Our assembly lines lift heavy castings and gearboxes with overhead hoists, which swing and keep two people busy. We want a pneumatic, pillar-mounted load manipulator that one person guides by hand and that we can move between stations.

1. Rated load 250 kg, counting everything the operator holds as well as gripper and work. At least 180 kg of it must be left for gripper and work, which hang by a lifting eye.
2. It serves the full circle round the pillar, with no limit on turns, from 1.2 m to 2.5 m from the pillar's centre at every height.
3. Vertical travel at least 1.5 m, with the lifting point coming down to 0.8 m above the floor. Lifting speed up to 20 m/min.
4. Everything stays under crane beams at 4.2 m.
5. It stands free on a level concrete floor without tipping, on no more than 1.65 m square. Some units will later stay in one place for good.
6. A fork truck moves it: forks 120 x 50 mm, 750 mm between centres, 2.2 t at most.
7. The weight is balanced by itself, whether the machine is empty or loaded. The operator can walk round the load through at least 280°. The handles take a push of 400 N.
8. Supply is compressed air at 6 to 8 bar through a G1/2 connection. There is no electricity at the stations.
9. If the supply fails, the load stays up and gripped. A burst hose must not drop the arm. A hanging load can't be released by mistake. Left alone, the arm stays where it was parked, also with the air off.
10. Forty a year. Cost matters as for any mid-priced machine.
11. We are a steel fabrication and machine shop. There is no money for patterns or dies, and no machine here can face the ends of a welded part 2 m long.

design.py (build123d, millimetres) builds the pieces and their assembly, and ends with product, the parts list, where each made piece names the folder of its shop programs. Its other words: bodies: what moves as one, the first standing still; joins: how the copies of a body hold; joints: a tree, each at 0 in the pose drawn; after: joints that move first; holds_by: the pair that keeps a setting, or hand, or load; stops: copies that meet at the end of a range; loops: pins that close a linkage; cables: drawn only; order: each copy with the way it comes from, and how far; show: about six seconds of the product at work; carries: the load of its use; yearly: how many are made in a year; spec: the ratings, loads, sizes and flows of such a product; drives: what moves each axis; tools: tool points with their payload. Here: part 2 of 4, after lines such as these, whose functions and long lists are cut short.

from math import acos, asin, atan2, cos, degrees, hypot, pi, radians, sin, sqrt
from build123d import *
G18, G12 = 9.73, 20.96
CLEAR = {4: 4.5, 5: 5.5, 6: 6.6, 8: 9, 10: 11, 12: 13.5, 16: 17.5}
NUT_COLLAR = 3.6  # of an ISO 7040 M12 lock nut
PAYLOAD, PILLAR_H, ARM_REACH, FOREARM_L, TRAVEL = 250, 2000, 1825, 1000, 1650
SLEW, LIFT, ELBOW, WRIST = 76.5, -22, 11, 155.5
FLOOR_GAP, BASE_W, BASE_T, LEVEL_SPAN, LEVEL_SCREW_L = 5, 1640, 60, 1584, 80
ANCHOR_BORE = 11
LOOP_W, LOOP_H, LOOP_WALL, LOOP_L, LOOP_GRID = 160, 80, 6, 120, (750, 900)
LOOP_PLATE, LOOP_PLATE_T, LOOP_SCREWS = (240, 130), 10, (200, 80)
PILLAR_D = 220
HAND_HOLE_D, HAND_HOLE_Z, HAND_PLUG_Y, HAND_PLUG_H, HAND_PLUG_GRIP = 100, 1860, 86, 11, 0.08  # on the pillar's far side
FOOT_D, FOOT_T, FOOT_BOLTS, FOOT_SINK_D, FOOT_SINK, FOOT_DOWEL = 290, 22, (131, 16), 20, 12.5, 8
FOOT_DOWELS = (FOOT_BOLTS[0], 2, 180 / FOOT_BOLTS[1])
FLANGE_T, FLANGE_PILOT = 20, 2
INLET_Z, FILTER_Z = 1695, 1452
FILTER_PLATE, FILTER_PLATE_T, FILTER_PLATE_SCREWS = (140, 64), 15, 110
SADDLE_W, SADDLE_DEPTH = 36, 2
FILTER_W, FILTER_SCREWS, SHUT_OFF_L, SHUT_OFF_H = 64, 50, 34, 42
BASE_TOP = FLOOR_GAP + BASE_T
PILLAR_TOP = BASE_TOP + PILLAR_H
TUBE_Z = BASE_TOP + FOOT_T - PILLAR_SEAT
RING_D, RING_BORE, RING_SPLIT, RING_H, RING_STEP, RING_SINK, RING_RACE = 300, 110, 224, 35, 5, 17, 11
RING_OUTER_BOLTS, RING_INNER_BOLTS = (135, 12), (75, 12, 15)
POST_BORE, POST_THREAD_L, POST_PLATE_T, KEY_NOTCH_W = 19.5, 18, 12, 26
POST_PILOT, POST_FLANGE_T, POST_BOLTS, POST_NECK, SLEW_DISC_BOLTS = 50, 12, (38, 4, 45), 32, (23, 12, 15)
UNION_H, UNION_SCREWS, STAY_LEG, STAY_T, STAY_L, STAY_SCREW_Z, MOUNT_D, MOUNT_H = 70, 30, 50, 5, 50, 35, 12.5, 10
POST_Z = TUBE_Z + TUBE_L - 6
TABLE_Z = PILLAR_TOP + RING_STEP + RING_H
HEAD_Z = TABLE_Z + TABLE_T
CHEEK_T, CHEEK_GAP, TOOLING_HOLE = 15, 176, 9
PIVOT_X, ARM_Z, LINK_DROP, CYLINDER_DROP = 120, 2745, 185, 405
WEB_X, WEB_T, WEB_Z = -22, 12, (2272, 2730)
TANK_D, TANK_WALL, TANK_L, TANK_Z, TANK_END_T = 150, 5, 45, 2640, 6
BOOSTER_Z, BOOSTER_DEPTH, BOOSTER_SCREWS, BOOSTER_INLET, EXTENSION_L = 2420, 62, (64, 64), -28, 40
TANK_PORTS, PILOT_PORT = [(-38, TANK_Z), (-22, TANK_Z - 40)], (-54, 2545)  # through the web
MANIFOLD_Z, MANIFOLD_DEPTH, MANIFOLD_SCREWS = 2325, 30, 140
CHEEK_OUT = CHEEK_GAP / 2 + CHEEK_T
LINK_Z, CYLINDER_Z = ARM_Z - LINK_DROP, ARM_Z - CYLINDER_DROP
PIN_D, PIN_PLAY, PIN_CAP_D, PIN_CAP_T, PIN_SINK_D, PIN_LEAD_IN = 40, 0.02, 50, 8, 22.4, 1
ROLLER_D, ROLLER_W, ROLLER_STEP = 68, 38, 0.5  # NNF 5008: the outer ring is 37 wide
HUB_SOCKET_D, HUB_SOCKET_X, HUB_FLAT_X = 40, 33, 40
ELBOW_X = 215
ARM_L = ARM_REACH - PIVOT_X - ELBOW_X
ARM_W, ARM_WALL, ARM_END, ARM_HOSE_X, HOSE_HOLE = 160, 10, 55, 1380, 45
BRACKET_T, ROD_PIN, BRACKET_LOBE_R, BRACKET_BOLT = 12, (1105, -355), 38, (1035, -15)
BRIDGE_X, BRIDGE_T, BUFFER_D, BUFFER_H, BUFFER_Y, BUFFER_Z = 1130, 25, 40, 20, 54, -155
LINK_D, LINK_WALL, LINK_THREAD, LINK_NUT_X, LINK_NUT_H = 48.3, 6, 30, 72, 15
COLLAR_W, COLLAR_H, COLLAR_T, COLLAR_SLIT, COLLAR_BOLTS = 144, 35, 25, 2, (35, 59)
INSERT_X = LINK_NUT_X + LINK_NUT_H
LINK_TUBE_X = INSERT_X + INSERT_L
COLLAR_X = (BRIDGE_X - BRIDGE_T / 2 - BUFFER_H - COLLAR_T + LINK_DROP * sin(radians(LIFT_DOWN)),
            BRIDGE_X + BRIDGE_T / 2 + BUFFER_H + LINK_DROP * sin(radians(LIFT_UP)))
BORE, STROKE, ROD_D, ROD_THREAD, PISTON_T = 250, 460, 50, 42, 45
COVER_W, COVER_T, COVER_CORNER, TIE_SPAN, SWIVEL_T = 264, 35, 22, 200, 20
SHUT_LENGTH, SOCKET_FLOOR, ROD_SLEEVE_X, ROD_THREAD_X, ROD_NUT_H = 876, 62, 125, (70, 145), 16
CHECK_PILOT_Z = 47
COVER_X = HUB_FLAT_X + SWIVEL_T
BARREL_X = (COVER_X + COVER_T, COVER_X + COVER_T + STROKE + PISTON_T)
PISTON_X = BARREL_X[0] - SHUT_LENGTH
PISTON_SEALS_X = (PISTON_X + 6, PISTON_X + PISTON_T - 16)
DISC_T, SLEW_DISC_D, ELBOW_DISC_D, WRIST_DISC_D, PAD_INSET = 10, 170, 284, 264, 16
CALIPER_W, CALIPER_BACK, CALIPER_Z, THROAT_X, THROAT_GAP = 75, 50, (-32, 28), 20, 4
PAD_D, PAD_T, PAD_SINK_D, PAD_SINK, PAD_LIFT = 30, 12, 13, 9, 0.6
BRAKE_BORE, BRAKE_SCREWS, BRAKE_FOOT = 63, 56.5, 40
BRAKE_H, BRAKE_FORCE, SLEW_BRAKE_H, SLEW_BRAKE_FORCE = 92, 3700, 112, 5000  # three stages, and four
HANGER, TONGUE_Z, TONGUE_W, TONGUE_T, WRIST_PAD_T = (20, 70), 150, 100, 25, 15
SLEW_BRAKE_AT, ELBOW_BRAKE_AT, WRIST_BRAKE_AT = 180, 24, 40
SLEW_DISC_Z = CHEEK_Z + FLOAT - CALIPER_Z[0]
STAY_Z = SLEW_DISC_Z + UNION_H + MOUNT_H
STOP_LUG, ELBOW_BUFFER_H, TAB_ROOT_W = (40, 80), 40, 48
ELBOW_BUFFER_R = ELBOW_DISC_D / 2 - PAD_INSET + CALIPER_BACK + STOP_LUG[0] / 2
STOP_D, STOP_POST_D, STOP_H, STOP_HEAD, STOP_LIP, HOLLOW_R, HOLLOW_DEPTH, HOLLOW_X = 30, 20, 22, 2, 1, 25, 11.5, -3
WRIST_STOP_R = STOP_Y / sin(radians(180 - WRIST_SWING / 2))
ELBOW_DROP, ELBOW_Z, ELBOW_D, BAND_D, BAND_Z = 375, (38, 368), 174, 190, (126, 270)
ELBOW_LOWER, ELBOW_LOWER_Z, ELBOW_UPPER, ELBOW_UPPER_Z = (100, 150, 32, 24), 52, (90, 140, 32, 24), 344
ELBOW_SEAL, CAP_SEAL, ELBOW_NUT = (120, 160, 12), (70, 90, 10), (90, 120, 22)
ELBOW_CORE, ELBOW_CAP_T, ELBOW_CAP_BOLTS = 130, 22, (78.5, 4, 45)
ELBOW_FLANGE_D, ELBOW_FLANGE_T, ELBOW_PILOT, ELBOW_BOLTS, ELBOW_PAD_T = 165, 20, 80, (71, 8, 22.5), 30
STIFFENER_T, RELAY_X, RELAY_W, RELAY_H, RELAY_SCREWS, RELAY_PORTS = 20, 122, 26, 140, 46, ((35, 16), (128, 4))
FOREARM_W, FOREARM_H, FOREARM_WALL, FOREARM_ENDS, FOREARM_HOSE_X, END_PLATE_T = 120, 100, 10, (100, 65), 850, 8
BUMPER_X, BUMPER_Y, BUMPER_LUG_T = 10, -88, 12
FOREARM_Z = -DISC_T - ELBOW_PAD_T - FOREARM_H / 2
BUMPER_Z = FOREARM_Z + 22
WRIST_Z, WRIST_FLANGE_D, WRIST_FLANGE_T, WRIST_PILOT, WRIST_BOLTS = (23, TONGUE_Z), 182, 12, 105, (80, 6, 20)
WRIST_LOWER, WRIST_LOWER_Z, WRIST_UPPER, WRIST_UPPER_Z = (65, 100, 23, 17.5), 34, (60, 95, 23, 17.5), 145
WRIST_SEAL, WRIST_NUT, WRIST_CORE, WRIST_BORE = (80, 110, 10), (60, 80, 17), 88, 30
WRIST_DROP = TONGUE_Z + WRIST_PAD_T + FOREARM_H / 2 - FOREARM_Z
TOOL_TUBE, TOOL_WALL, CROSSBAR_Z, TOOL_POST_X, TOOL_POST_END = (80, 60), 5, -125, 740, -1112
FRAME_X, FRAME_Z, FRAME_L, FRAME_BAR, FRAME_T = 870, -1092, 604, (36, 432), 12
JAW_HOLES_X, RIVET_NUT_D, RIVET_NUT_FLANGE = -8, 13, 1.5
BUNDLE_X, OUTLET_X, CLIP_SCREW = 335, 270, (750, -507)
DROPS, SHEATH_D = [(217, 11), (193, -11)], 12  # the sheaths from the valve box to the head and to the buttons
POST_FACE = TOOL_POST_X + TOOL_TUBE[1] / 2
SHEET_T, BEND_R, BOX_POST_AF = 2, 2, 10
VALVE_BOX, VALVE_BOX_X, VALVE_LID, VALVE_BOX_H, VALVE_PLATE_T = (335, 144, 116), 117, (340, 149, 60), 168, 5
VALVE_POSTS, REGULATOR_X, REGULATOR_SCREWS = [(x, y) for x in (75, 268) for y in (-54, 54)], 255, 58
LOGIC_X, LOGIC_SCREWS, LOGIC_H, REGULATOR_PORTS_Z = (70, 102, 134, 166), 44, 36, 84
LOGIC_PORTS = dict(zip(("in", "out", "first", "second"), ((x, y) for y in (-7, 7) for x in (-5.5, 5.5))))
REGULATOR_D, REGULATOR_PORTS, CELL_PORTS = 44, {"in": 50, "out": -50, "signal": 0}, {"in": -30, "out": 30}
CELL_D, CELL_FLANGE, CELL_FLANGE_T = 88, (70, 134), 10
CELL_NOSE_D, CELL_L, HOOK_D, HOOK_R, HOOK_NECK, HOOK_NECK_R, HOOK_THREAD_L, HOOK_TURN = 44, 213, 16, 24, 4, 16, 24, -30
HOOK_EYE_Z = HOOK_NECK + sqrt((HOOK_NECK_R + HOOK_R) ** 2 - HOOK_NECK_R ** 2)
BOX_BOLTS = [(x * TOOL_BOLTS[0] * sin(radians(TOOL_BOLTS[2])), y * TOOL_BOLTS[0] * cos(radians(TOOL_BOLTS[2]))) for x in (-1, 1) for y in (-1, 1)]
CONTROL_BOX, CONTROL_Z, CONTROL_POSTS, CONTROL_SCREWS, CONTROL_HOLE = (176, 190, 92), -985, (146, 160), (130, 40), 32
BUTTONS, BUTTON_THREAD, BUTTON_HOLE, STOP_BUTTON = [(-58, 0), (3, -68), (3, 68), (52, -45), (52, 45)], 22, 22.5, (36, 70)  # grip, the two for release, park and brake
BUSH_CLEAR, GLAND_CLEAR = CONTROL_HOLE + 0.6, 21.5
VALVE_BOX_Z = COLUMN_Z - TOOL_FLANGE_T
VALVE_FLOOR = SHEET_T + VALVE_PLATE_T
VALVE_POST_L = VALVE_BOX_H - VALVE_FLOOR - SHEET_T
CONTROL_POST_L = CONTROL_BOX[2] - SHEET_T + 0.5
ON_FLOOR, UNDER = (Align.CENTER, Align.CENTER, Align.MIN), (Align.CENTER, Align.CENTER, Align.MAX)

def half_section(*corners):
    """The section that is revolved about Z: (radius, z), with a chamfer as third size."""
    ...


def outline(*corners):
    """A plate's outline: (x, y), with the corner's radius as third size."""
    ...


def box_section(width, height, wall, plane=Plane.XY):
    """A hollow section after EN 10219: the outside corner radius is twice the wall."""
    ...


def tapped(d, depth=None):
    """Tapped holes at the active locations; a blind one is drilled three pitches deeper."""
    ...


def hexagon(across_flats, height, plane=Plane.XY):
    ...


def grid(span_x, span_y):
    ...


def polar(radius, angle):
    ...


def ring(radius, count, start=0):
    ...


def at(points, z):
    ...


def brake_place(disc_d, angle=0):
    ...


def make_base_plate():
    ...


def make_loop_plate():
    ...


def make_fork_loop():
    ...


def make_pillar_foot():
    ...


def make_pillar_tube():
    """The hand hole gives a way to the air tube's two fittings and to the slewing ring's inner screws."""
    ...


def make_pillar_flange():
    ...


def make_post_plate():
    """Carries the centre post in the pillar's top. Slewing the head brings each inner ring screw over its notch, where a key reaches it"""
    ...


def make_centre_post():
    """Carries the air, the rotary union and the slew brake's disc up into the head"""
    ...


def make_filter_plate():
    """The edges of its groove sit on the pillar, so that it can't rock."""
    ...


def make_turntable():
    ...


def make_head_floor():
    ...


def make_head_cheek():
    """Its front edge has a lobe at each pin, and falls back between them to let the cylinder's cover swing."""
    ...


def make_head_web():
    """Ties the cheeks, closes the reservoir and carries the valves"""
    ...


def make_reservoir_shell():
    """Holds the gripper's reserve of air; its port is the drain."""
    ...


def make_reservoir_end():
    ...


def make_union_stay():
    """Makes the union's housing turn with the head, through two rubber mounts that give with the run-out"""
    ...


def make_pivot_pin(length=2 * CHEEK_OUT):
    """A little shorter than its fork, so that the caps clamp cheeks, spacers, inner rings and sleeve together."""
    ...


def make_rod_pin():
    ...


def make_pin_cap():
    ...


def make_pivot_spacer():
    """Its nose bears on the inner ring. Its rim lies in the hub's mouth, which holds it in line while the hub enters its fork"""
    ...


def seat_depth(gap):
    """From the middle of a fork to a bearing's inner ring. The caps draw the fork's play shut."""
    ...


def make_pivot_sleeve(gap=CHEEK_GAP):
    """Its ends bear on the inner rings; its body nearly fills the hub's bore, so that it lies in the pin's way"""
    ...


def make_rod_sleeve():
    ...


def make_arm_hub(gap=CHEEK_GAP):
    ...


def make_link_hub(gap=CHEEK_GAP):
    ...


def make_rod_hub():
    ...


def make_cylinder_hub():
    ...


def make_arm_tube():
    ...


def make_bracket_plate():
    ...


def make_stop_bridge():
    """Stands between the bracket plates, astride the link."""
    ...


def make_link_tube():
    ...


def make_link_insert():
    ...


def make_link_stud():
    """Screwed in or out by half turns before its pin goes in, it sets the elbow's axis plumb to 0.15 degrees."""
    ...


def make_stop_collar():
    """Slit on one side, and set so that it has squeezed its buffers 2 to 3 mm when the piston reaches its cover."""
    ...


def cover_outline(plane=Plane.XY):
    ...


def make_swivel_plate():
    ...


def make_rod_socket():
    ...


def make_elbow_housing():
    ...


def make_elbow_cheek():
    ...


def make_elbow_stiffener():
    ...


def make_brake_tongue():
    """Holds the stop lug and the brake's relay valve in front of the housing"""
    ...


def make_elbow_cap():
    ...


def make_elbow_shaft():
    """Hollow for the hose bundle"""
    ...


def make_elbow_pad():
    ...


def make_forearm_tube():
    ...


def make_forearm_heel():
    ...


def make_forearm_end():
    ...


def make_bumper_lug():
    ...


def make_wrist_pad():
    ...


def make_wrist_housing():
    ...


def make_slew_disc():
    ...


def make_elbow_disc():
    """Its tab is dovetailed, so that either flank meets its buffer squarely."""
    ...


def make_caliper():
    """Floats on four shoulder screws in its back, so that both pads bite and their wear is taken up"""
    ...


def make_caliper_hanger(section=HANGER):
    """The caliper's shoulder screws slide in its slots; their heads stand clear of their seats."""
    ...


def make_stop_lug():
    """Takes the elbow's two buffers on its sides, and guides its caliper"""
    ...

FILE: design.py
# ---------------------------------------------------------------- Boxes; each lies on its back, open toward +Z
def tray(length, width, depth):
    """A sheet folded up on four sides."""
    bend = BEND_R + SHEET_T
    with BuildPart() as sheet:
        for plane, across, along in ((Plane.XZ, length, width), (Plane.YZ, width, length)):
            out, inside = across / 2, across / 2 - SHEET_T
            with BuildSketch(plane):
                add(outline((-out, depth), (-out, 0, bend), (out, 0, bend), (out, depth), (inside, depth), (inside, SHEET_T, BEND_R), (-inside, SHEET_T, BEND_R), (-inside, depth)))
            extrude(amount=along / 2 - bend, both=True)
    return sheet.part


def valve_floor_holes(gland_hole):
    """What passes through both the valve box and its mounting plate."""
    with Locations((-VALVE_BOX_X, 0)):
        with Locations(*BOX_BOLTS):
            Hole(CLEAR[10] / 2)
        with Locations(*VALVE_POSTS):
            Hole(CLEAR[5] / 2)
        with Locations(*[(x, -y) for x, y in DROPS]):
            Hole(gland_hole / 2)


def make_valve_box():
    with BuildPart() as box:
        add(tray(*VALVE_BOX))
        valve_floor_holes(GLAND_CLEAR)
    return box.part


def make_valve_plate():
    with BuildPart() as plate:
        with BuildSketch():
            RectangleRounded(VALVE_BOX[0] - 9, VALVE_BOX[1] - 9, 4)
        extrude(amount=VALVE_PLATE_T)
        valve_floor_holes(G12)
        with Locations((REGULATOR_X - VALVE_BOX_X, 0)), GridLocations(0, REGULATOR_SCREWS, 1, 2):
            tapped(4)
        with Locations(*[(x - VALVE_BOX_X, 0) for x in LOGIC_X]), GridLocations(0, LOGIC_SCREWS, 1, 2):
            tapped(4)
    return plate.part


def make_valve_lid():
    with BuildPart() as lid:
        add(tray(*VALVE_LID))
        with Locations((-VALVE_BOX_X, 0)):
            with Locations(*VALVE_POSTS):
                Hole(CLEAR[5] / 2)
            Hole(CELL_NOSE_D / 2 + 2)
            with Locations((REGULATOR_X, 0)):
                Hole(33 / 2)
    return lid.part


def make_valve_box_post(length=VALVE_POST_L):
    with BuildPart() as post:
        add(hexagon(BOX_POST_AF, length))
        with Locations((0, 0, 0), (0, 0, length)):
            tapped(5, 12)
    return post.part


def make_control_box_post():
    return make_valve_box_post(CONTROL_POST_L)


def make_control_box():
    with BuildPart() as box:
        add(tray(*CONTROL_BOX))
        Hole(BUSH_CLEAR / 2)
        with Locations(*grid(*CONTROL_SCREWS), *grid(*CONTROL_POSTS)):
            Hole(CLEAR[5] / 2)
        with Locations(Plane.YZ.offset(-CONTROL_BOX[0] / 2)), Locations(STOP_BUTTON):
            Hole(BUTTON_HOLE / 2, 2 * SHEET_T)
    return box.part


def make_control_panel():
    with BuildPart() as panel:
        with BuildSketch():
            RectangleRounded(*CONTROL_BOX[:2], 4)
        extrude(amount=SHEET_T)
        with Locations(*grid(*CONTROL_POSTS)):
            Hole(CLEAR[5] / 2)
        with Locations(*BUTTONS):
            Hole(BUTTON_HOLE / 2)
    return panel.part


# ---------------------------------------------------------------- Bought: fasteners
def shank(d, length):
    return (0, -length), (d / 2, -length, 0.5)


def make_cap_screw(d, length):
    head, key = {4: (7, 3), 5: (8.5, 4), 6: (10, 5), 8: (13, 6), 10: (16, 8), 12: (18, 10), 16: (24, 14)}[d]
    with BuildPart() as screw:
        revolve(half_section(*shank(d, length), (d / 2, 0), (head / 2, 0), (head / 2, d, d / 10), (0, d)), Axis.Z)
        add(hexagon(key, d, Plane.XY.offset(0.45 * d)), mode=Mode.SUBTRACT)
    return screw.part


def make_hex_bolt(d, length):
    flats, head = {8: (13, 5.3), 10: (16, 6.4), 12: (18, 7.5), 16: (24, 10), 20: (30, 12.5)}[d]
    with BuildPart() as bolt:
        revolve(half_section(*shank(d, length), (d / 2, 0), (0, 0)), Axis.Z)
        add(hexagon(flats, head))
    return bolt.part


def make_levelling_screw():
    """Hollow, so that an M10 anchor can go through it where the machine stays for good."""
    with BuildPart() as screw:
        add(make_hex_bolt(20, LEVEL_SCREW_L))
        Hole(ANCHOR_BORE / 2)
    return screw.part


def make_shoulder_screw(shoulder, length, d, thread_l):
    head, height, key = {10: (16, 7, 5), 16: (24, 11, 8)}[shoulder]
    r = shoulder / 2 - 0.02
    with BuildPart() as screw:
        revolve(half_section(*shank(d, length + thread_l), (d / 2, -length), (r, -length), (r, 0), (head / 2, 0), (head / 2, height, 1), (0, height)), Axis.Z)
        add(hexagon(key, height, Plane.XY.offset(0.45 * height)), mode=Mode.SUBTRACT)
    return screw.part


def make_countersunk_screw(d, length):
    with BuildPart() as screw:
        revolve(half_section(*shank(d, length), (d / 2, -0.62 * d), (1.12 * d, 0), (0, 0)), Axis.Z)
        add(hexagon(0.6 * d, d, Plane.XY.offset(-0.44 * d)), mode=Mode.SUBTRACT)
    return screw.part


def make_button_screw(d, length):
    with BuildPart() as screw:
        revolve(half_section(*shank(d, length), (d / 2, 0), (0.95 * d, 0), (0.95 * d, 0.1 * d), (0.75 * d, 0.35 * d), (0.4 * d, 0.55 * d), (0, 0.55 * d)), Axis.Z)
        add(hexagon(0.6 * d, d, Plane.XY.offset(0.2 * d)), mode=Mode.SUBTRACT)
    return screw.part


def make_nut(d, flats, height):
    with BuildPart() as nut:
        add(hexagon(flats, height))
        Hole(d / 2)
    return nut.part


def make_washer(bore, outside, thickness):
    with BuildPart() as washer:
        Cylinder(outside / 2, thickness, align=ON_FLOOR)
        Hole(bore / 2)
    return washer.part


def make_nylon_nut(d, flats, height):
    with BuildPart() as nut:
        add(hexagon(flats, height))
        with Locations((0, 0, height)):
            Cone(0.45 * flats, 0.4 * flats, NUT_COLLAR, align=ON_FLOOR)
        Hole(d / 2)
    return nut.part


def make_dowel():
    with BuildPart() as dowel:
        revolve(half_section((0, 0), (FOOT_DOWEL / 2, 0, 1), (FOOT_DOWEL / 2, 24, 1), (0, 24)), Axis.Z)
    return dowel.part


def make_lock_nut(d, outside, height):
    with BuildPart() as nut:
        revolve(half_section((d / 2, 0), (outside / 2, 0, 3), (outside / 2, height, 1), (d / 2, height)), Axis.Z)
        with PolarLocations(outside / 2, 4):
            Box(7, 8, 2 * height, mode=Mode.SUBTRACT)
    return nut.part


# ---------------------------------------------------------------- Bought: bearings, seals and buffers
def make_slewing_ring_outer():
    r, middle = RING_SPLIT / 2, (RING_H + RING_STEP) / 2
    with BuildPart() as outer:
        revolve(half_section((r, 0, 0.5), (RING_D / 2, 0, 1), (RING_D / 2, RING_H, 1), (r, RING_H), (r, middle + RING_RACE), (r + RING_RACE, middle), (r, middle - RING_RACE)), Axis.Z)
        with Locations(*ring(*RING_OUTER_BOLTS)):
            tapped(16)
        with Locations(*[Rot(0, 0, angle) * Pos(RING_D / 2 - 1, 0, RING_H / 2) * Rot(0, 90, 0) for angle in range(22, 360, 45)]):
            Cylinder(6, 4, align=ON_FLOOR)
    return outer.part


def make_slewing_ring_inner():
    r, middle, top, race = RING_SPLIT / 2 - 2, (RING_H + RING_STEP) / 2, RING_STEP + RING_H, RING_RACE + 1.95
    with BuildPart() as inner:
        revolve(half_section((RING_BORE / 2, RING_STEP, 1), (r, RING_STEP), (r, middle - race), (r + race, middle), (r, middle + race), (r, top), (RING_BORE / 2, top, 1)), Axis.Z)
        with Locations(*[place * Rot(180, 0, 0) for place in at(ring(*RING_INNER_BOLTS), RING_STEP)]):
            CounterBoreHole(CLEAR[16] / 2, 13, RING_SINK)
    return inner.part


def make_roller_outer():
    near, far = ROLLER_STEP, ROLLER_W - ROLLER_STEP
    with BuildPart() as outer:
        revolve(half_section((27, near), (ROLLER_D / 2, near, 0.5), (ROLLER_D / 2, far, 0.5), (27, far), (27, ROLLER_W - 5), (30.5, ROLLER_W - 5), (30.5, 5), (27, 5)), Axis.Z)
    return outer.part


def make_roller_inner():
    with BuildPart() as inner:
        revolve(half_section((PIN_D / 2, 0, 0.5), (26, 0), (26, 5.05), (30.47, 5.05), (30.47, ROLLER_W - 5.05), (26, ROLLER_W - 5.05), (26, ROLLER_W), (PIN_D / 2, ROLLER_W, 0.5)), Axis.Z)
    return inner.part


def make_bearing_cup(bore, outside, width, cup):
    """A taper roller bearing stands on the back of its cone."""
    r = outside / 2
    with BuildPart() as outer:
        revolve(half_section((r - 3, width - cup), (r, width - cup, 0.5), (r, width, 1), (r - 3 - cup / 4, width)), Axis.Z)
    return outer.part


def make_bearing_cone(bore, outside, width, cup):
    race, rib = outside / 2 - 3.03, (3 * bore + 2 * outside) / 10
    with BuildPart() as inner:
        revolve(half_section((bore / 2, 0, 1), (rib, 0), (rib, 3), (race, width - cup), (race - (cup - 2) / 4, width - 2), (bore / 2 + 4, width - 2), (bore / 2 + 4, width), (bore / 2, width, 1)), Axis.Z)
    return inner.part


def make_lip_seal(bore, outside, width):
    with BuildPart() as seal:
        revolve(half_section((bore / 2 + 1, 0), (outside / 2, 0, 0.5), (outside / 2, width, 0.5), (outside / 2 - 2, width), (outside / 2 - 2, 2), (bore / 2 + 3, 2),
                             (bore / 2 + 3, width - 2), (bore / 2, width - 3), (bore / 2, width - 4), (bore / 2 + 1, width - 5)), Axis.Z)
    return seal.part


def make_buffer(height=BUFFER_H):
    with BuildPart() as buffer:
        revolve(half_section(*shank(10, 11), (5, 0), (BUFFER_D / 2, 0), (BUFFER_D / 2, height, 3), (0, height)), Axis.Z)
    return buffer.part


def make_union_mount():
    with BuildPart() as mount:
        revolve(half_section(*shank(5, 8), (2.5, 0), (MOUNT_D / 2, 0), (MOUNT_D / 2, MOUNT_H, 0.5), (0, MOUNT_H)), Axis.Z)
        with Locations((0, 0, MOUNT_H)):
            Hole(5 / 2, 6.5)
    return mount.part


def make_stop_sleeve():
    return make_washer(STOP_POST_D, STOP_D, STOP_H)


def make_rivet_nut():
    """Its bulge behind the wall is left out"""
    with BuildPart() as nut:
        revolve(half_section((5, -16), (RIVET_NUT_D / 2, -16, 1), (RIVET_NUT_D / 2, 0), (8.5, 0), (8.5, RIVET_NUT_FLANGE), (5, RIVET_NUT_FLANGE)), Axis.Z)
    return nut.part


def make_edge_bush(hole, length):
    """Keeps tubes off the edge of a hole. The ribs that hold it there are left out"""
    r, bore = hole / 2, hole / 2 - 1.5
    with BuildPart() as bush:
        revolve(half_section((bore, -length), (r, -length, 0.5), (r, 0), (r + 2, 0), (r + 2, 1.5, 0.5), (bore, 1.5, 0.5)), Axis.Z)
    return bush.part


def make_hand_hole_plug():
    """The ribs that hold it are drawn pressed flat"""
    r = (HAND_HOLE_D + HAND_PLUG_GRIP) / 2
    with BuildPart() as plug:
        revolve(half_section((0, 0), (r, 0, 1), (r, HAND_PLUG_H), (r - 2, HAND_PLUG_H), (r - 2, 2), (0, 2)), Axis.Z)
    return plug.part


def make_post_plug():
    """The ribs that hold it in the tube are left out"""
    width, depth = TOOL_TUBE[::-1]
    with BuildPart() as plug:
        with BuildSketch():
            RectangleRounded(width, depth, 2 * TOOL_WALL)
        extrude(amount=-4)
        extrude(box_section(width - 2 * TOOL_WALL, depth - 2 * TOOL_WALL, TOOL_WALL / 2 + 0.1), amount=14)
    return plug.part


# ---------------------------------------------------------------- Bought: cylinders and valves
def make_lift_cylinder():
    """Tie-rod cylinder along Z, which counts from its rear pin. It is built to order, with thinner covers and closer tie rods than those of ISO 15552."""
    (rear, front), nose = BARREL_X, 45
    with BuildPart() as cylinder:
        for z in (COVER_X, front):
            extrude(cover_outline(Plane.XY.offset(z)), amount=COVER_T)
        revolve(half_section((BORE / 2, rear), (BORE / 2 + 4, rear), (BORE / 2 + 4, front), (BORE / 2, front)), Axis.Z)
        revolve(half_section((0, front + COVER_T), (nose, front + COVER_T), (nose, front + COVER_T + nose, 6), (0, front + COVER_T + nose)), Axis.Z)
        with Locations(*at(grid(TIE_SPAN, TIE_SPAN), rear)):
            Cylinder(8, front + COVER_T + 20 - rear, align=ON_FLOOR)
        for x, y in grid(TIE_SPAN, TIE_SPAN):
            add(hexagon(24, 14, Plane((x, y, front + COVER_T))))
        with Locations((0, 0, front)):
            Hole((ROD_D + 0.1) / 2, COVER_T + nose)
        with Locations(*at(grid(TIE_SPAN, TIE_SPAN), COVER_X)):
            Hole(16 / 2, 26)
        for side, cover, face in ((-1, rear - COVER_T / 2, rear), (1, front + COVER_T / 2, front)):  # the ports and their ways into the barrel
            with Locations(Plane.XZ), Locations((0, cover, -side * COVER_W / 2)):
                Hole(G12 / 2, 18)
                Hole(8, 45)
            with Locations((0, side * (COVER_W / 2 - 37), face)):
                Hole(7, COVER_T / 2)
    return cylinder.part


def make_piston_rod():
    """Z counts from the rod's pin."""
    (tip, shoulder), r, face = ROD_THREAD_X, BORE / 2 - 0.1, PISTON_X + PISTON_T
    grooves = [corner for z in PISTON_SEALS_X for corner in ((r, z), (r - 7, z), (r - 7, z + 10), (r, z + 10))]
    with BuildPart() as rod:
        revolve(half_section((0, PISTON_X), (r, PISTON_X, 1), *grooves, (r, face, 1), (ROD_D / 2, face), (ROD_D / 2, -shoulder, 1),
                             (ROD_THREAD / 2, -shoulder), (ROD_THREAD / 2, -tip, 1.5), (0, -tip)), Axis.Z)
    return rod.part


def make_piston_seal():
    with BuildPart() as seal:
        revolve(half_section((BORE / 2 - 7.1, 0), (BORE / 2, 0, 2), (BORE / 2, 10, 2), (BORE / 2 - 7.1, 10)), Axis.Z)
    return seal.part


def make_brake_cylinder(height=BRAKE_H):
    """Its springs and all but its lowest stage are left out"""
    with BuildPart() as cylinder:
        with BuildSketch():
            RectangleRounded(CALIPER_W, CALIPER_W, 6)
        extrude(amount=height)
        Hole(20.1 / 2, 12)
        with Locations((0, 0, 12)):
            Cylinder(BRAKE_BORE / 2, 20, align=ON_FLOOR, mode=Mode.SUBTRACT)
        with Locations(*at(grid(BRAKE_SCREWS, BRAKE_SCREWS), height)):
            CounterBoreHole(CLEAR[6] / 2, 11 / 2, height - BRAKE_FOOT)
        with Locations(Plane.XZ.offset(CALIPER_W / 2)), Locations((0, height - 10)):
            port(4)
    return cylinder.part


def make_brake_piston():
    """Z counts from the end of its rod."""
    piston = CALIPER_Z[1] - PAD_T + 19
    with BuildPart() as rod:
        revolve(half_section((0, 0), (10, 0, 0.5), (10, piston), (BRAKE_BORE / 2 - 0.05, piston), (BRAKE_BORE / 2 - 0.05, piston + 13), (0, piston + 13)), Axis.Z)
        Hole(6 / 2, 12)
    return rod.part


def port(tube):
    """A push-in port for a tube of that size, at the active locations."""
    Cylinder(tube / 2 + 2.5, 10, align=ON_FLOOR)
    Cylinder(tube / 2 + 0.1, 10, align=ON_FLOOR, mode=Mode.SUBTRACT)


def make_push_in_fitting(thread, tube, length):
    with BuildPart() as fitting:
        Cylinder(thread / 2, length, align=UNDER)
        add(hexagon(round(thread) + 3, 8))
        with Locations((0, 0, 8)):
            port(tube)
        Hole(tube / 2 - 1)
    return fitting.part


def make_sheath_gland():
    with BuildPart() as gland:
        revolve(half_section(*shank(G12, VALVE_FLOOR), (G12 / 2, 0), (9, 0), (9, 18), (7.5, 26), (0, 26)), Axis.Z)
        add(hexagon(24, 4))
        add(hexagon(19, 10, Plane.XY.offset(8)))
        Hole(SHEATH_D / 2 + 0.1)
    return gland.part


def make_drain_cock():
    with BuildPart() as cock:
        Cylinder(G18 / 2, 6, align=UNDER)
        add(hexagon(13, 8))
        with Locations((0, 0, 8)):
            Cylinder(6, 8, align=ON_FLOOR)
    return cock.part


def make_port_extension():
    with BuildPart() as extension:
        Cylinder(G12 / 2, 13, align=UNDER)
        add(hexagon(27, EXTENSION_L))
        Hole(7)
        with Locations((0, 0, EXTENSION_L)):
            Hole(G12 / 2, 16)
    return extension.part


def make_hose_elbow():
    """G1/2 elbow with a hose tail and its clip; the tail points to -X."""
    with BuildPart() as elbow:
        Cylinder(G12 / 2, 13, align=UNDER)
        add(hexagon(27, 9))
        with Locations((0, 0, 9)):
            Cylinder(13, 27, align=ON_FLOOR)
        with Locations(Plane.YZ), Locations((0, 23)):
            Cylinder(10.5, 34, align=UNDER)
            with Locations((0, 0, -34)):
                Cylinder(13, 12, align=UNDER)
            Cylinder(5.5, 46, align=UNDER, mode=Mode.SUBTRACT)
        with Locations(Plane.XZ), Locations((-40, 38)):  # the clip's worm and its head
            Cylinder(4.5, 16)
            Cylinder(3.5, 18, align=UNDER)
        with Locations((0, 0, 29)):
            Cylinder(6, 42, align=UNDER, mode=Mode.SUBTRACT)
    return elbow.part


def make_inlet_elbow():
    """The pillar's tube is pushed into it through the hand hole."""
    with BuildPart() as elbow:
        add(make_hose_elbow())
        with Locations(Pos(0, 0, -13) * Rot(180, 0, 0)):
            port(12)
    return elbow.part


def make_check_valve():
    """It lets air into or out of the cylinder only while its pilot port and its hose have pressure. Its throttle limits the sinking speed, and its button bleeds the cylinder by hand."""
    with BuildPart() as valve:
        add(make_hose_elbow())
        with Locations((0, 0, 14)):
            Cylinder(17, 38, align=ON_FLOOR)
            Cylinder(5, 43, align=ON_FLOOR)
        with Locations(Plane.YZ.offset(-16) * Pos(0, CHECK_PILOT_Z) * Rot(180, 0, 0)):
            port(4)
    return valve.part


def make_silencer():
    """Its throttle limits the rising speed."""
    with BuildPart() as silencer:
        Cylinder(G12 / 2, 13, align=UNDER)
        add(hexagon(24, 7))
        with Locations((0, 0, 7)):
            Cone(11, 8, 20, align=ON_FLOOR)
            Cylinder(3, 26, align=ON_FLOOR)
    return silencer.part


def make_quick_coupling():
    with BuildPart() as coupling:
        Cylinder(G12 / 2, 9, align=UNDER)
        add(hexagon(27, 12))
        revolve(half_section((0, 12), (13, 12), (13, 28), (17, 28, 2), (17, 70, 3), (11, 70), (11, 80, 1), (0, 80)), Axis.Z)
        with Locations((0, 0, 80)):
            Hole(5, 25)
        with Locations(Pos(0, 0, -9) * Rot(180, 0, 0)):
            port(4)
    return coupling.part


def make_filter_regulator():
    """Stands on its back; +X is up, the air flows along Y."""
    half, axis = FILTER_W / 2, Plane.YZ * Pos(0, FILTER_W / 2)
    with BuildPart() as unit:
        Box(FILTER_W + 6, FILTER_W, FILTER_W, align=ON_FLOOR)
        chamfer(unit.edges().filter_by(Axis.X), 3)
        add(axis * revolve(half_section((0, 0), (23, 0), (23, -100, 8), (6, -100), (6, -118), (0, -118)), Axis.Z, mode=Mode.PRIVATE))
        with Locations(*grid(FILTER_SCREWS, FILTER_SCREWS)[::3]):
            Hole(CLEAR[5] / 2)
        with Locations(Plane.XZ), Locations((0, half, half), (0, half, -half)):
            Hole(G12 / 2, 16)
        with Locations((0, 0, FILTER_W)):
            Hole(G18 / 2, 10)
        with Locations(axis), Locations((0, 0, half + 3)):
            Hole(16 / 2, 16)
    return unit.part


def make_regulator_knob():
    with BuildPart() as knob:
        revolve(half_section(*shank(16, 12), (8, 0), (18, 0), (18, 6), (22, 6), (21, 53, 3), (0, 53)), Axis.Z)
    return knob.part


def make_gauge():
    with BuildPart() as gauge:
        revolve(half_section((0, -8), (G18 / 2, -8), (G18 / 2, 0), (8, 0), (8, 10), (21, 10, 3), (21, 34, 1), (18, 34), (18, 32), (0, 32)), Axis.Z)
    return gauge.part


def make_shut_off_valve():
    """Lockable. Shut, it vents all but the lift cylinder and the reservoir, which keep the load and its grip until they are bled by hand."""
    with BuildPart() as valve:
        Cylinder(G12 / 2, 13, align=UNDER)
        with Locations((-20, 0, 0)):
            Box(20 + SHUT_OFF_H, 40, SHUT_OFF_L, align=(Align.MIN, Align.CENTER, Align.MIN))
        with Locations(Plane.YZ.offset(SHUT_OFF_H)), Locations((0, SHUT_OFF_L / 2)):
            Hole(10 / 2, 14)
        Hole(7)
        with Locations((0, 0, SHUT_OFF_L)):
            Hole(G12 / 2, 16)
    return valve.part


def make_shut_off_knob():
    with BuildPart() as knob:
        revolve(half_section(*shank(10, 11), (5, 0), (15, 0), (14, 24, 3), (0, 24)), Axis.Z)
    return knob.part


def make_union_spindle():
    with BuildPart() as spindle:
        Cylinder(G12 / 2, 14, align=UNDER)
        add(hexagon(27, 12))
        revolve(half_section((0, 12), (10, 12), (10, 30), (15, 30), (15, 40), (10, 40), (10, 54), (0, 54)), Axis.Z)
        Hole(6.5)
    return spindle.part


def make_union_housing():
    with BuildPart() as housing:
        revolve(half_section((10.05, 16), (22, 16, 2), (22, UNION_H, 1), (5, UNION_H), (5, 55), (10.05, 55), (10.05, 40.05), (15.05, 40.05), (15.05, 29.95), (10.05, 29.95)), Axis.Z)
        with Locations((0, 0, UNION_H)):
            port(12)
            with GridLocations(0, UNION_SCREWS, 1, 2):
                Hole(5 / 2, 11)
    return housing.part


MANIFOLD_PORTS = {"bundle": (0, 1, 16), "elbow": (52, 1, 16), "pilot": (PILOT_PORT[0], 1, 6), "charge": (TANK_PORTS[0][0], 1, 6), "reserve": (TANK_PORTS[1][0], 1, 6),
                  "supply": (0, -1, 12), "booster": (52, -1, 12), "brake": (-42, -1, 4), "hold": (-62, -1, 4)}


def make_manifold():
    """Shares out the supply, and joins each tube of the two sheaths to its own port. Stands on its back; +Y is up"""
    with BuildPart() as block:
        Box(MANIFOLD_SCREWS + 16, 36, MANIFOLD_DEPTH, align=ON_FLOOR)
        with GridLocations(MANIFOLD_SCREWS, 0, 2, 1):
            Hole(CLEAR[6] / 2)
        for x, side, tube in MANIFOLD_PORTS.values():
            with Locations(Pos(x, 18 * side, MANIFOLD_DEPTH / 2) * Rot(-90 * side, 0, 0)):
                port(tube)
    return block.part


def make_booster():
    """Copies the pilot pressure to the cylinder. Stands on its back; +Y is up."""
    with BuildPart() as booster:
        Box(80, 90, BOOSTER_DEPTH, align=ON_FLOOR)
        chamfer(booster.edges().filter_by(Axis.Z), 3)
        with Locations(Pos(0, 45, BOOSTER_DEPTH / 2) * Rot(-90, 0, 0)):
            Cone(30, 22, 26, align=ON_FLOOR)
            with Locations((0, 0, 26)):
                port(6)
        with Locations(Pos(BOOSTER_INLET, -45, BOOSTER_DEPTH - 14) * Rot(90, 0, 0)):
            port(12)
        with Locations(*grid(*BOOSTER_SCREWS)):
            Hole(CLEAR[6] / 2)
        with Locations((0, -28, BOOSTER_DEPTH)):
            Hole(G12 / 2, 16)
    return booster.part


def make_relay_valve():
    with BuildPart() as valve:
        Box(RELAY_W, RELAY_SCREWS + 12, 6, align=ON_FLOOR)
        Box(RELAY_W, 32, RELAY_H, align=ON_FLOOR)
        with GridLocations(0, RELAY_SCREWS, 1, 2):
            Hole(CLEAR[5] / 2)
        for z, tube in RELAY_PORTS:
            with Locations(Pos(RELAY_W / 2, 0, z) * Rot(0, 90, 0)):
                port(tube)
    return valve.part


def side_port(body_d, angle):
    return Rot(0, 0, angle) * Pos(body_d / 2 - 1, 0, REGULATOR_PORTS_Z) * Rot(0, 90, 0)


def make_empty_regulator():
    """Adds the weighing cell's signal to the pressure that its knob sets for the empty arm."""
    r = REGULATOR_D / 2
    with BuildPart() as valve:
        Box(REGULATOR_D, REGULATOR_SCREWS + 10, 8, align=ON_FLOOR)
        revolve(half_section((0, 8), (r, 8), (r, 90), (15, 120), (15, 178, 3), (0, 178)), Axis.Z)
        with GridLocations(0, REGULATOR_SCREWS, 1, 2):
            Hole(CLEAR[4] / 2)
        with Locations(*[side_port(REGULATOR_D, angle) for angle in REGULATOR_PORTS.values()]):
            port(4)
    return valve.part


def make_weighing_cell():
    """Gives the pressure with which the lift cylinder balances the pull on its stem. The stem, which moves a few tenths, is drawn with the case"""
    r, nose, shoulder, collar = CELL_D / 2, CELL_NOSE_D / 2, 140, 186
    with BuildPart() as cell:
        with BuildSketch():
            RectangleRounded(*CELL_FLANGE, 8)
        extrude(amount=CELL_FLANGE_T)
        revolve(half_section((0, 0), (r, 0), (r, shoulder, 4), (nose, shoulder), (nose, collar, 2), (17, collar), (12, CELL_L), (0, CELL_L)), Axis.Z)
        with Locations(*BOX_BOLTS):
            Hole(CLEAR[10] / 2)
        with Locations((0, 0, CELL_L)):
            Hole(HOOK_D / 2, HOOK_THREAD_L + 4)
        with Locations(*[side_port(CELL_D, angle) for angle in CELL_PORTS.values()]):
            port(4)
    return cell.part


def make_hook():
    """Z counts down from its collar. Its latch is drawn shut, and the pin that locks its shank is left out"""
    r, swing = HOOK_D / 2, degrees(acos(HOOK_NECK_R / (HOOK_NECK_R + HOOK_R)))
    with BuildPart() as hook:
        revolve(half_section(*shank(HOOK_D, HOOK_THREAD_L), (r, 0), (11, 0), (11, HOOK_NECK, 1), (0, HOOK_NECK)), Axis.Z)
        with BuildLine(Plane.XZ) as spine:
            CenterArc((-HOOK_NECK_R, HOOK_NECK), HOOK_NECK_R, 0, swing)
            CenterArc((0, HOOK_EYE_Z), HOOK_R, 180 + swing, -180 - swing)
        with BuildSketch(Plane.XY.offset(HOOK_NECK)):
            Circle(r)
        sweep(path=spine.wire())
        with Locations(Pos(HOOK_R, 0, HOOK_EYE_Z) * Rot(180, 0, 0)):
            Cone(r, 3, 12, align=ON_FLOOR)
        with BuildSketch(Plane.XZ):
            SlotArc(Edge.make_line((4, HOOK_NECK + 4), (HOOK_R - 2, HOOK_EYE_Z - 8)), 2)
        extrude(amount=3, both=True)
    return hook.part


def make_logic_valve(ports):
    with BuildPart() as valve:
        Box(22, LOGIC_SCREWS + 14, LOGIC_H, align=ON_FLOOR)
        with GridLocations(0, LOGIC_SCREWS, 1, 2):
            Hole(CLEAR[4] / 2)
        with Locations(*at(list(LOGIC_PORTS.values())[:ports], LOGIC_H)):
            port(4)
    return valve.part


def make_button(height):
    with BuildPart() as button:
        revolve(half_section((0, -46), (9, -46), (9, -14), (BUTTON_THREAD / 2, -14), (BUTTON_THREAD / 2, 0), (14.5, 0), (14.5, 7, 1), (12, 7), (12, height, 2), (0, height)), Axis.Z)
    return button.part


# ---------------------------------------------------------------- Where everything stands
def cylinder_line(lift):
    """Length and slope of the cylinder, pin to pin."""
    x, z = polar(hypot(*ROD_PIN), lift + degrees(atan2(ROD_PIN[1], ROD_PIN[0])))
    return hypot(x, z + CYLINDER_DROP), degrees(atan2(z + CYLINDER_DROP, x))


def lever(lift):
    """The cylinder's lever about the arm's pin."""
    return CYLINDER_DROP * cos(radians(cylinder_line(lift)[1]))


GROUND, FLIP, ALONG, BACK, SIDE = Location(), Rot(180, 0, 0), Rot(0, 90, 0), Rot(0, -90, 0), Rot(90, 0, 0)
ACROSS = Location(Plane.YZ)
HEAD = Rot(0, 0, SLEW)
ARM = HEAD * Pos(PIVOT_X, 0, ARM_Z) * Rot(0, -LIFT, 0)
LINK = HEAD * Pos(PIVOT_X, 0, LINK_Z) * Rot(0, -LIFT, 0)
CYLINDER = HEAD * Pos(PIVOT_X, 0, CYLINDER_Z) * Rot(0, -cylinder_line(LIFT)[1], 0)
ROD = CYLINDER * Pos(cylinder_line(LIFT)[0], 0, 0)
CARRIER = ARM * Pos(ARM_L, 0, 0) * Rot(0, LIFT, 0) * Pos(ELBOW_X, 0, -ELBOW_DROP)
FOREARM = CARRIER * Rot(0, 0, ELBOW)
SWIVEL = FOREARM * Pos(FOREARM_L, 0, -WRIST_DROP)
TOOL = SWIVEL * Rot(0, 0, WRIST)

LINK_ENDS = [LINK, LINK * Pos(ARM_L, 0, 0) * Rot(0, 0, 180)]
# Arm, link and cylinder in the head; arm and link in the elbow carrier; the rod in the bracket
PIVOTS = [(place * SIDE, gap, plate) for place, gap, plate in (
    (ARM, CHEEK_GAP, CHEEK_T), (LINK, CHEEK_GAP, CHEEK_T), (CYLINDER, CHEEK_GAP, CHEEK_T),
    (ARM * Pos(ARM_L, 0, 0), CHEEK_GAP, CHEEK_T), (LINK * Pos(ARM_L, 0, 0), CHEEK_GAP, CHEEK_T), (ROD, ARM_W, BRACKET_T))]
PIVOT_ENDS = [(place * turn, gap, plate) for place, gap, plate in PIVOTS for turn in (GROUND, FLIP)]
# The brakes of elbow, end swivel and slew
BRAKES = [CARRIER * brake_place(ELBOW_DISC_D, ELBOW_BRAKE_AT), SWIVEL * brake_place(WRIST_DISC_D, WRIST_BRAKE_AT),
          HEAD * Pos(0, 0, SLEW_DISC_Z) * brake_place(SLEW_DISC_D, SLEW_BRAKE_AT)]
BRAKE_CYLINDERS = [brake * Pos(0, 0, CALIPER_Z[1]) * Rot(0, 0, turn) for brake, turn in zip(BRAKES, (0, 0, 180))]
PADS = [brake * place for brake in BRAKES for place in (Pos(0, 0, -DISC_T - PAD_LIFT) * FLIP, GROUND)]
PAD_SEATS = [pad * Pos(0, 0, PAD_SINK) * FLIP for pad in PADS]
STOP = TOOL * Pos(*polar(WRIST_STOP_R, WRIST_BRAKE_AT))
LOOPS = at(grid(*LOOP_GRID), BASE_TOP)
COLLARS = [LINK * Pos(x, 0, 0) for x in COLLAR_X]
FILTER_SEAT = Pos(-sqrt(PILLAR_D ** 2 - SADDLE_W ** 2) / 2, 0, FILTER_Z) * BACK
FILTER = FILTER_SEAT * Pos(0, 0, FILTER_PLATE_T)
FILTER_IN = FILTER * Pos(0, FILTER_W / 2, FILTER_W / 2) * Rot(-90, 0, 0)
WEB_FRONT = HEAD * Pos(WEB_X + WEB_T, 0, 0) * ACROSS
WEB_REAR = HEAD * Pos(WEB_X, 0, 0) * Rot(0, 0, 180) * ACROSS
MANIFOLD, BOOSTER = WEB_FRONT * Pos(0, MANIFOLD_Z), WEB_REAR * Pos(0, BOOSTER_Z)

BOOSTER_OUT = BOOSTER * Pos(0, -28, BOOSTER_DEPTH)
UNION = HEAD * Pos(0, 0, SLEW_DISC_Z)
MOUNTS = [UNION * Pos(0, y * UNION_SCREWS / 2, UNION_H) for y in (-1, 1)]
TANK = HEAD * Pos(WEB_X, 0, TANK_Z) * BACK
TONGUE = CARRIER * Rot(0, 0, ELBOW_BRAKE_AT)
RELAY = TONGUE * Pos(RELAY_X, 0, TONGUE_Z + TONGUE_T)
HOSE_ELBOWS = [FILTER_IN * Pos(0, 0, SHUT_OFF_L), FILTER * Pos(0, -FILTER_W / 2, FILTER_W / 2) * SIDE,
               BOOSTER_OUT * Pos(0, 0, EXTENSION_L) * Rot(0, 0, 180)]
INLET = Pos(0, -PILLAR_D / 2, INLET_Z) * SIDE * Rot(0, 0, 90)
CHECK_VALVE = CYLINDER * Pos(COVER_X + COVER_T / 2, -COVER_W / 2, 0) * SIDE
TANK_FITTINGS = [WEB_FRONT * Pos(*place) for place in TANK_PORTS]
PILOT_FITTINGS = [WEB_FRONT * Pos(*PILOT_PORT) * side for side in (GROUND, Pos(0, 0, -WEB_T) * FLIP)]
CROSSBAR = TOOL * Pos(0, 0, CROSSBAR_Z)
CLIP = TOOL * Pos(CLIP_SCREW[0], TOOL_TUBE[0] / 2, CLIP_SCREW[1]) * Rot(-90, 0, 0)
FRAME = TOOL * Pos(FRAME_X, 0, FRAME_Z)
VALVES = TOOL * Pos(0, 0, VALVE_BOX_Z) * FLIP
CELL = VALVES * Pos(0, 0, VALVE_FLOOR)
HOOK = CELL * Pos(0, 0, CELL_L) * Rot(0, 0, HOOK_TURN)
REGULATOR = VALVES * Pos(REGULATOR_X, 0, VALVE_FLOOR) * Rot(0, 0, 180)
LOGIC = [VALVES * Pos(x, 0, VALVE_FLOOR) for x in LOGIC_X]
CONTROLS = TOOL * Pos(POST_FACE, 0, CONTROL_Z) * ALONG
PANEL = CONTROLS * Pos(0, 0, SHEET_T + CONTROL_POST_L)
BUTTON_PLACES = [*[PANEL * place for place in at(BUTTONS, SHEET_T)], CONTROLS * Pos(-CONTROL_BOX[0] / 2, *STOP_BUTTON) * BACK]


def put(frame, places, piece):
    return [frame * place * piece for place in places]


def each(places, piece):
    return [place * piece for place in places]


if __name__ == "__main__":
    assembly = Compound(children=[
        Pos(0, 0, FLOOR_GAP) * make_base_plate(),  # Base plate-1
        *each(at(grid(LEVEL_SPAN, LEVEL_SPAN), LEVEL_SCREW_L), make_levelling_screw()),  # Levelling screw
        *each(LOOPS, make_loop_plate()),  # Loop plate
        *each([loop * Pos(0, LOOP_L / 2, LOOP_PLATE_T + LOOP_H / 2) * SIDE for loop in LOOPS], make_fork_loop()),  # Fork loop
        *each([loop * place for loop in LOOPS for place in at(grid(*LOOP_SCREWS), LOOP_PLATE_T)], make_hex_bolt(10, 25)),  # Loop screw
        *each(at(ring(*FOOT_DOWELS), BASE_TOP - 12), make_dowel()),  # Foot dowel
        Pos(0, 0, BASE_TOP) * make_pillar_foot(),  # Pillar foot-1
        *each(at(ring(*FOOT_BOLTS), BASE_TOP + FOOT_T - FOOT_SINK), make_cap_screw(12, 25)),  # Foot screw
        Pos(0, 0, TUBE_Z) * make_pillar_tube(),  # Pillar tube-1
        Pos(0, 0, PILLAR_TOP - FLANGE_T) * make_pillar_flange(),  # Pillar flange-1
        Pos(0, HAND_PLUG_Y, HAND_HOLE_Z) * Rot(-90, 0, 0) * make_hand_hole_plug(),  # Hand hole plug-1
        Pos(0, 0, POST_Z - POST_PLATE_T) * make_post_plate(),  # Post plate-1
        Pos(0, 0, POST_Z) * make_centre_post(),  # Centre post-1
        *each(at(ring(*POST_BOLTS), POST_Z + POST_FLANGE_T), make_cap_screw(8, 25)),  # Post screw
        Pos(0, 0, POST_Z - 6) * FLIP * make_push_in_fitting(G12, 12, 12),  # Post fitting-1
        Pos(0, 0, PILLAR_TOP) * make_slewing_ring_outer(),  # Slewing ring outer-1
        *each([place * FLIP for place in at(ring(*RING_OUTER_BOLTS), PILLAR_TOP - FLANGE_T)], make_cap_screw(16, 45)),  # Outer ring screw
        Pos(0, 0, SLEW_DISC_Z) * make_slew_disc(),  # Slew disc-1
        *each(at(ring(*SLEW_DISC_BOLTS), SLEW_DISC_Z), make_cap_screw(6, 20)),  # Slew disc screw
        Pos(0, 0, SLEW_DISC_Z) * make_union_spindle(),  # Union spindle-1
        FILTER_SEAT * make_filter_plate(),  # Filter plate-1
        *put(FILTER, at([(-FILTER_PLATE_SCREWS / 2, 0), (FILTER_PLATE_SCREWS / 2, 0)], 0), make_cap_screw(8, 25)),  # Filter plate screw
        FILTER * make_filter_regulator(),  # Filter regulator-1
        FILTER * Pos(FILTER_W / 2 + 3, 0, FILTER_W / 2) * ALONG * make_regulator_knob(),  # Regulator knob-1
        *put(FILTER, at(grid(FILTER_SCREWS, FILTER_SCREWS)[::3], FILTER_W), make_cap_screw(5, 75)),  # Filter screw
        FILTER * Pos(0, 0, FILTER_W) * make_gauge(),  # Gauge-1
        FILTER_IN * make_shut_off_valve(),  # Shut-off valve-1
        FILTER_IN * Pos(SHUT_OFF_H, 0, SHUT_OFF_L / 2) * ALONG * make_shut_off_knob(),  # Shut-off knob-1
        *each(HOSE_ELBOWS, make_hose_elbow()),  # Hose elbow
        INLET * make_inlet_elbow(),  # Inlet elbow-1

        HEAD * Pos(0, 0, PILLAR_TOP) * make_slewing_ring_inner(),  # Slewing ring inner-1
        *put(HEAD, [place * FLIP for place in at(ring(*RING_INNER_BOLTS), PILLAR_TOP + RING_STEP + RING_SINK)], make_cap_screw(16, 55)),  # Inner ring screw
        HEAD * Pos(0, 0, TABLE_Z) * make_turntable(),  # Turntable-1
        HEAD * Pos(0, 0, HEAD_Z) * make_head_floor(),  # Head floor-1
        *put(HEAD, [Pos(0, y, 0) * SIDE for y in (-CHEEK_GAP / 2, CHEEK_OUT)], make_head_cheek()),  # Head cheek
        WEB_FRONT * Pos(0, 0, -WEB_T) * make_head_web(),  # Head web-1
        TANK * make_reservoir_shell(),  # Reservoir shell-1
        TANK * Pos(0, 0, TANK_L - TANK_END_T - 5) * make_reservoir_end(),  # Reservoir end-1
        TANK_FITTINGS[0] * make_push_in_fitting(G18, 6, 6),  # Non-return valve-1
        TANK_FITTINGS[1] * make_push_in_fitting(G18, 6, 6),  # Reservoir fitting-1
        TANK * Pos(-TANK_D / 2, 0, TANK_L / 2) * BACK * make_drain_cock(),  # Drain cock-1
        *each(PILOT_FITTINGS, make_push_in_fitting(G18, 6, 5)),  # Pilot fitting
        UNION * make_union_housing(),  # Union housing-1
        *each(MOUNTS, make_union_mount()),  # Union mount
        HEAD * Pos(WEB_X - STAY_T, 0, STAY_Z) * SIDE * make_union_stay(),  # Union stay-1
        *each([*[mount * Pos(0, 0, MOUNT_H + STAY_T) for mount in MOUNTS],
               *[WEB_REAR * Pos(x * UNION_SCREWS / 2, STAY_Z + STAY_SCREW_Z, STAY_T) for x in (-1, 1)]], make_button_screw(5, 10)),  # Stay screw
        MANIFOLD * make_manifold(),  # Manifold-1
        *put(MANIFOLD, at([(-MANIFOLD_SCREWS / 2, 0), (MANIFOLD_SCREWS / 2, 0)], MANIFOLD_DEPTH), make_cap_screw(6, 40)),  # Manifold screw
        BOOSTER * make_booster(),  # Booster-1
        *put(BOOSTER, at(grid(*BOOSTER_SCREWS), BOOSTER_DEPTH), make_cap_screw(6, 70)),  # Booster screw
        BOOSTER_OUT * make_port_extension(),  # Port extension-1

        *each([place for place, _, _ in PIVOTS[:5]], make_pivot_pin()),  # Pivot pin
        PIVOTS[5][0] * make_rod_pin(),  # Rod pin-1
        *each([place for place, _, _ in PIVOTS[:5]], make_pivot_sleeve()),  # Pivot sleeve
        PIVOTS[5][0] * make_rod_sleeve(),  # Rod sleeve-1
        *each([place * Pos(0, 0, seat_depth(gap)) for place, gap, _ in PIVOT_ENDS], make_roller_inner()),  # Pivot bearing inner
        *each([place * Pos(0, 0, seat_depth(gap)) for place, gap, _ in PIVOT_ENDS], make_roller_outer()),  # Pivot bearing outer
        *each([place * Pos(0, 0, seat_depth(gap) + ROLLER_W) for place, gap, _ in PIVOT_ENDS], make_pivot_spacer()),  # Pivot spacer
        *each([place * Pos(0, 0, gap / 2 + plate) for place, gap, plate in PIVOT_ENDS], make_pin_cap()),  # Pin cap
        *each([place * Pos(0, 0, gap / 2 + plate + PIN_CAP_T) for place, gap, plate in PIVOT_ENDS], make_countersunk_screw(10, 25)),  # Pin screw

        ARM * make_arm_tube(),  # Arm tube-1
        *each([PIVOTS[0][0], PIVOTS[3][0]], make_arm_hub()),  # Arm hub
        *put(ARM, [Pos(0, y, 0) * SIDE for y in (-ARM_W / 2, ARM_W / 2 + BRACKET_T)], make_bracket_plate()),  # Bracket plate
        ARM * SIDE * Pos(*BRACKET_BOLT, ARM_W / 2 + BRACKET_T) * make_hex_bolt(8, 10),  # Bracket bolt-1
        ARM * Pos(BRIDGE_X - BRIDGE_T / 2, 0, 0) * ACROSS * make_stop_bridge(),  # Stop bridge-1
        *each([*[ARM * Pos(BRIDGE_X + x * BRIDGE_T / 2, y * BUFFER_Y, BUFFER_Z) * Rot(0, 90 * x, 0) for x in (-1, 1) for y in (-1, 1)],
               FOREARM * Pos(BUMPER_X, BUMPER_Y, BUMPER_Z) * BACK], make_buffer()),  # Buffer
        LINK * Pos(LINK_TUBE_X, 0, 0) * ALONG * make_link_tube(),  # Link tube-1
        *each([end * Pos(INSERT_X, 0, 0) * ALONG for end in LINK_ENDS], make_link_insert()),  # Link insert
        *each([end * Pos(LINK_NUT_X, 0, 0) * ALONG for end in LINK_ENDS], make_nut(LINK_THREAD, 46, LINK_NUT_H)),  # Link nut
        *each([end * ALONG for end in LINK_ENDS], make_link_stud()),  # Link stud
        *each([end * SIDE for end in LINK_ENDS], make_link_hub()),  # Link hub
        *each([collar * ACROSS for collar in COLLARS], make_stop_collar()),  # Stop collar
        *each([collar * Pos(COLLAR_T / 2, y, -COLLAR_H) * FLIP for collar in COLLARS for y in COLLAR_BOLTS], make_cap_screw(12, 90)),  # Collar screw
        *each([collar * Pos(COLLAR_T / 2, y, COLLAR_H) for collar in COLLARS for y in COLLAR_BOLTS], make_nylon_nut(12, 18, 10.8)),  # Collar nut
        CYLINDER * SIDE * make_cylinder_hub(),  # Cylinder hub-1
        CYLINDER * Pos(HUB_FLAT_X, 0, 0) * ALONG * make_swivel_plate(),  # Swivel plate-1
        *put(CYLINDER * Pos(HUB_FLAT_X, 0, 0) * BACK, at(grid(TIE_SPAN, TIE_SPAN), 0), make_hex_bolt(16, 40)),  # Swivel screw
        CYLINDER * ALONG * make_lift_cylinder(),  # Lift cylinder-1
        CHECK_VALVE * make_check_valve(),  # Check valve-1
        CYLINDER * Pos(BARREL_X[1] + COVER_T / 2, COVER_W / 2, 0) * Rot(-90, 0, 0) * make_silencer(),  # Silencer-1
        ROD * ALONG * make_piston_rod(),  # Piston rod-1
        *put(ROD * ALONG, [Pos(0, 0, x) for x in PISTON_SEALS_X], make_piston_seal()),  # Piston seal
        ROD * BACK * Pos(0, 0, ROD_SLEEVE_X) * make_nut(ROD_THREAD, 65, ROD_NUT_H),  # Rod nut-1
        ROD * BACK * make_rod_socket(),  # Rod socket-1
        ROD * Rot(0, 0, 180) * SIDE * make_rod_hub(),  # Rod hub-1

        CARRIER * make_elbow_housing(),  # Elbow housing-1
        *put(CARRIER, [Pos(0, y, 0) * SIDE for y in (-CHEEK_GAP / 2, CHEEK_OUT)], make_elbow_cheek()),  # Elbow cheek
        *put(CARRIER, [Pos(0, y, 0) * SIDE for y in (-CHEEK_OUT, CHEEK_OUT + STIFFENER_T)], make_elbow_stiffener()),  # Elbow stiffener
        TONGUE * Pos(0, 0, TONGUE_Z) * make_brake_tongue(),  # Brake tongue-1
        BRAKES[0] * make_stop_lug(),  # Stop lug-1
        *put(TONGUE, [Pos(ELBOW_BUFFER_R, y * STOP_LUG[1] / 2, 0) * Rot(-90 * y, 0, 0) for y in (-1, 1)], make_buffer(ELBOW_BUFFER_H)),  # Elbow buffer
        CARRIER * Pos(0, 0, ELBOW_Z[0]) * make_lip_seal(*ELBOW_SEAL),  # Elbow seal-1
        CARRIER * Pos(0, 0, ELBOW_LOWER_Z) * make_bearing_cup(*ELBOW_LOWER),  # Elbow lower cup-1
        CARRIER * Pos(0, 0, ELBOW_UPPER_Z) * FLIP * make_bearing_cup(*ELBOW_UPPER),  # Elbow upper cup-1
        CARRIER * Pos(0, 0, ELBOW_Z[1]) * make_elbow_cap(),  # Elbow cap-1
        CARRIER * Pos(0, 0, ELBOW_Z[1] + ELBOW_CAP_T) * FLIP * make_lip_seal(*CAP_SEAL),  # Cap seal-1
        *put(CARRIER, at(ring(*ELBOW_CAP_BOLTS), ELBOW_Z[1] + ELBOW_CAP_T), make_cap_screw(6, 35)),  # Elbow cap screw
        RELAY * make_relay_valve(),  # Relay valve-1
        *put(RELAY, at([(0, -RELAY_SCREWS / 2), (0, RELAY_SCREWS / 2)], 6), make_cap_screw(5, 16)),  # Relay screw

        FOREARM * make_elbow_shaft(),  # Elbow shaft-1
        FOREARM * Pos(0, 0, ELBOW_LOWER_Z) * make_bearing_cone(*ELBOW_LOWER),  # Elbow lower cone-1
        FOREARM * Pos(0, 0, ELBOW_UPPER_Z) * FLIP * make_bearing_cone(*ELBOW_UPPER),  # Elbow upper cone-1
        FOREARM * Pos(0, 0, ELBOW_UPPER_Z) * make_lock_nut(*ELBOW_NUT),  # Elbow nut-1
        FOREARM * make_elbow_disc(),  # Elbow disc-1
        *put(FOREARM, at(ring(*ELBOW_BOLTS), ELBOW_FLANGE_T), make_hex_bolt(12, 50)),  # Elbow screw
        FOREARM * Pos(0, 0, -DISC_T) * make_elbow_pad(),  # Elbow pad-1
        FOREARM * Pos(0, 0, FOREARM_Z) * make_forearm_tube(),  # Forearm tube-1
        FOREARM * Pos(-FOREARM_ENDS[0] - END_PLATE_T, 0, FOREARM_Z) * ACROSS * make_forearm_heel(),  # Forearm heel-1
        FOREARM * Pos(FOREARM_L + FOREARM_ENDS[1], 0, FOREARM_Z) * ACROSS * make_forearm_end(),  # Forearm end-1
        FOREARM * Pos(BUMPER_X, 0, 0) * ACROSS * make_bumper_lug(),  # Bumper lug-1
        SWIVEL * Pos(0, 0, TONGUE_Z) * Rot(0, 0, WRIST_BRAKE_AT) * make_wrist_pad(),  # Wrist pad-1
        SWIVEL * make_wrist_housing(),  # Wrist housing-1
        *put(SWIVEL, [place * FLIP for place in at(ring(*WRIST_BOLTS), TONGUE_Z - WRIST_FLANGE_T)], make_cap_screw(10, 25)),  # Wrist screw
        SWIVEL * Pos(0, 0, WRIST_Z[0]) * make_lip_seal(*WRIST_SEAL),  # Wrist seal-1
        SWIVEL * Pos(0, 0, WRIST_LOWER_Z) * make_bearing_cup(*WRIST_LOWER),  # Wrist lower cup-1
        SWIVEL * Pos(0, 0, WRIST_UPPER_Z) * FLIP * make_bearing_cup(*WRIST_UPPER),  # Wrist upper cup-1

        BRAKES[1] * make_caliper_hanger(),  # Caliper hanger-1
        *each(BRAKES[:2], make_caliper()),  # Caliper
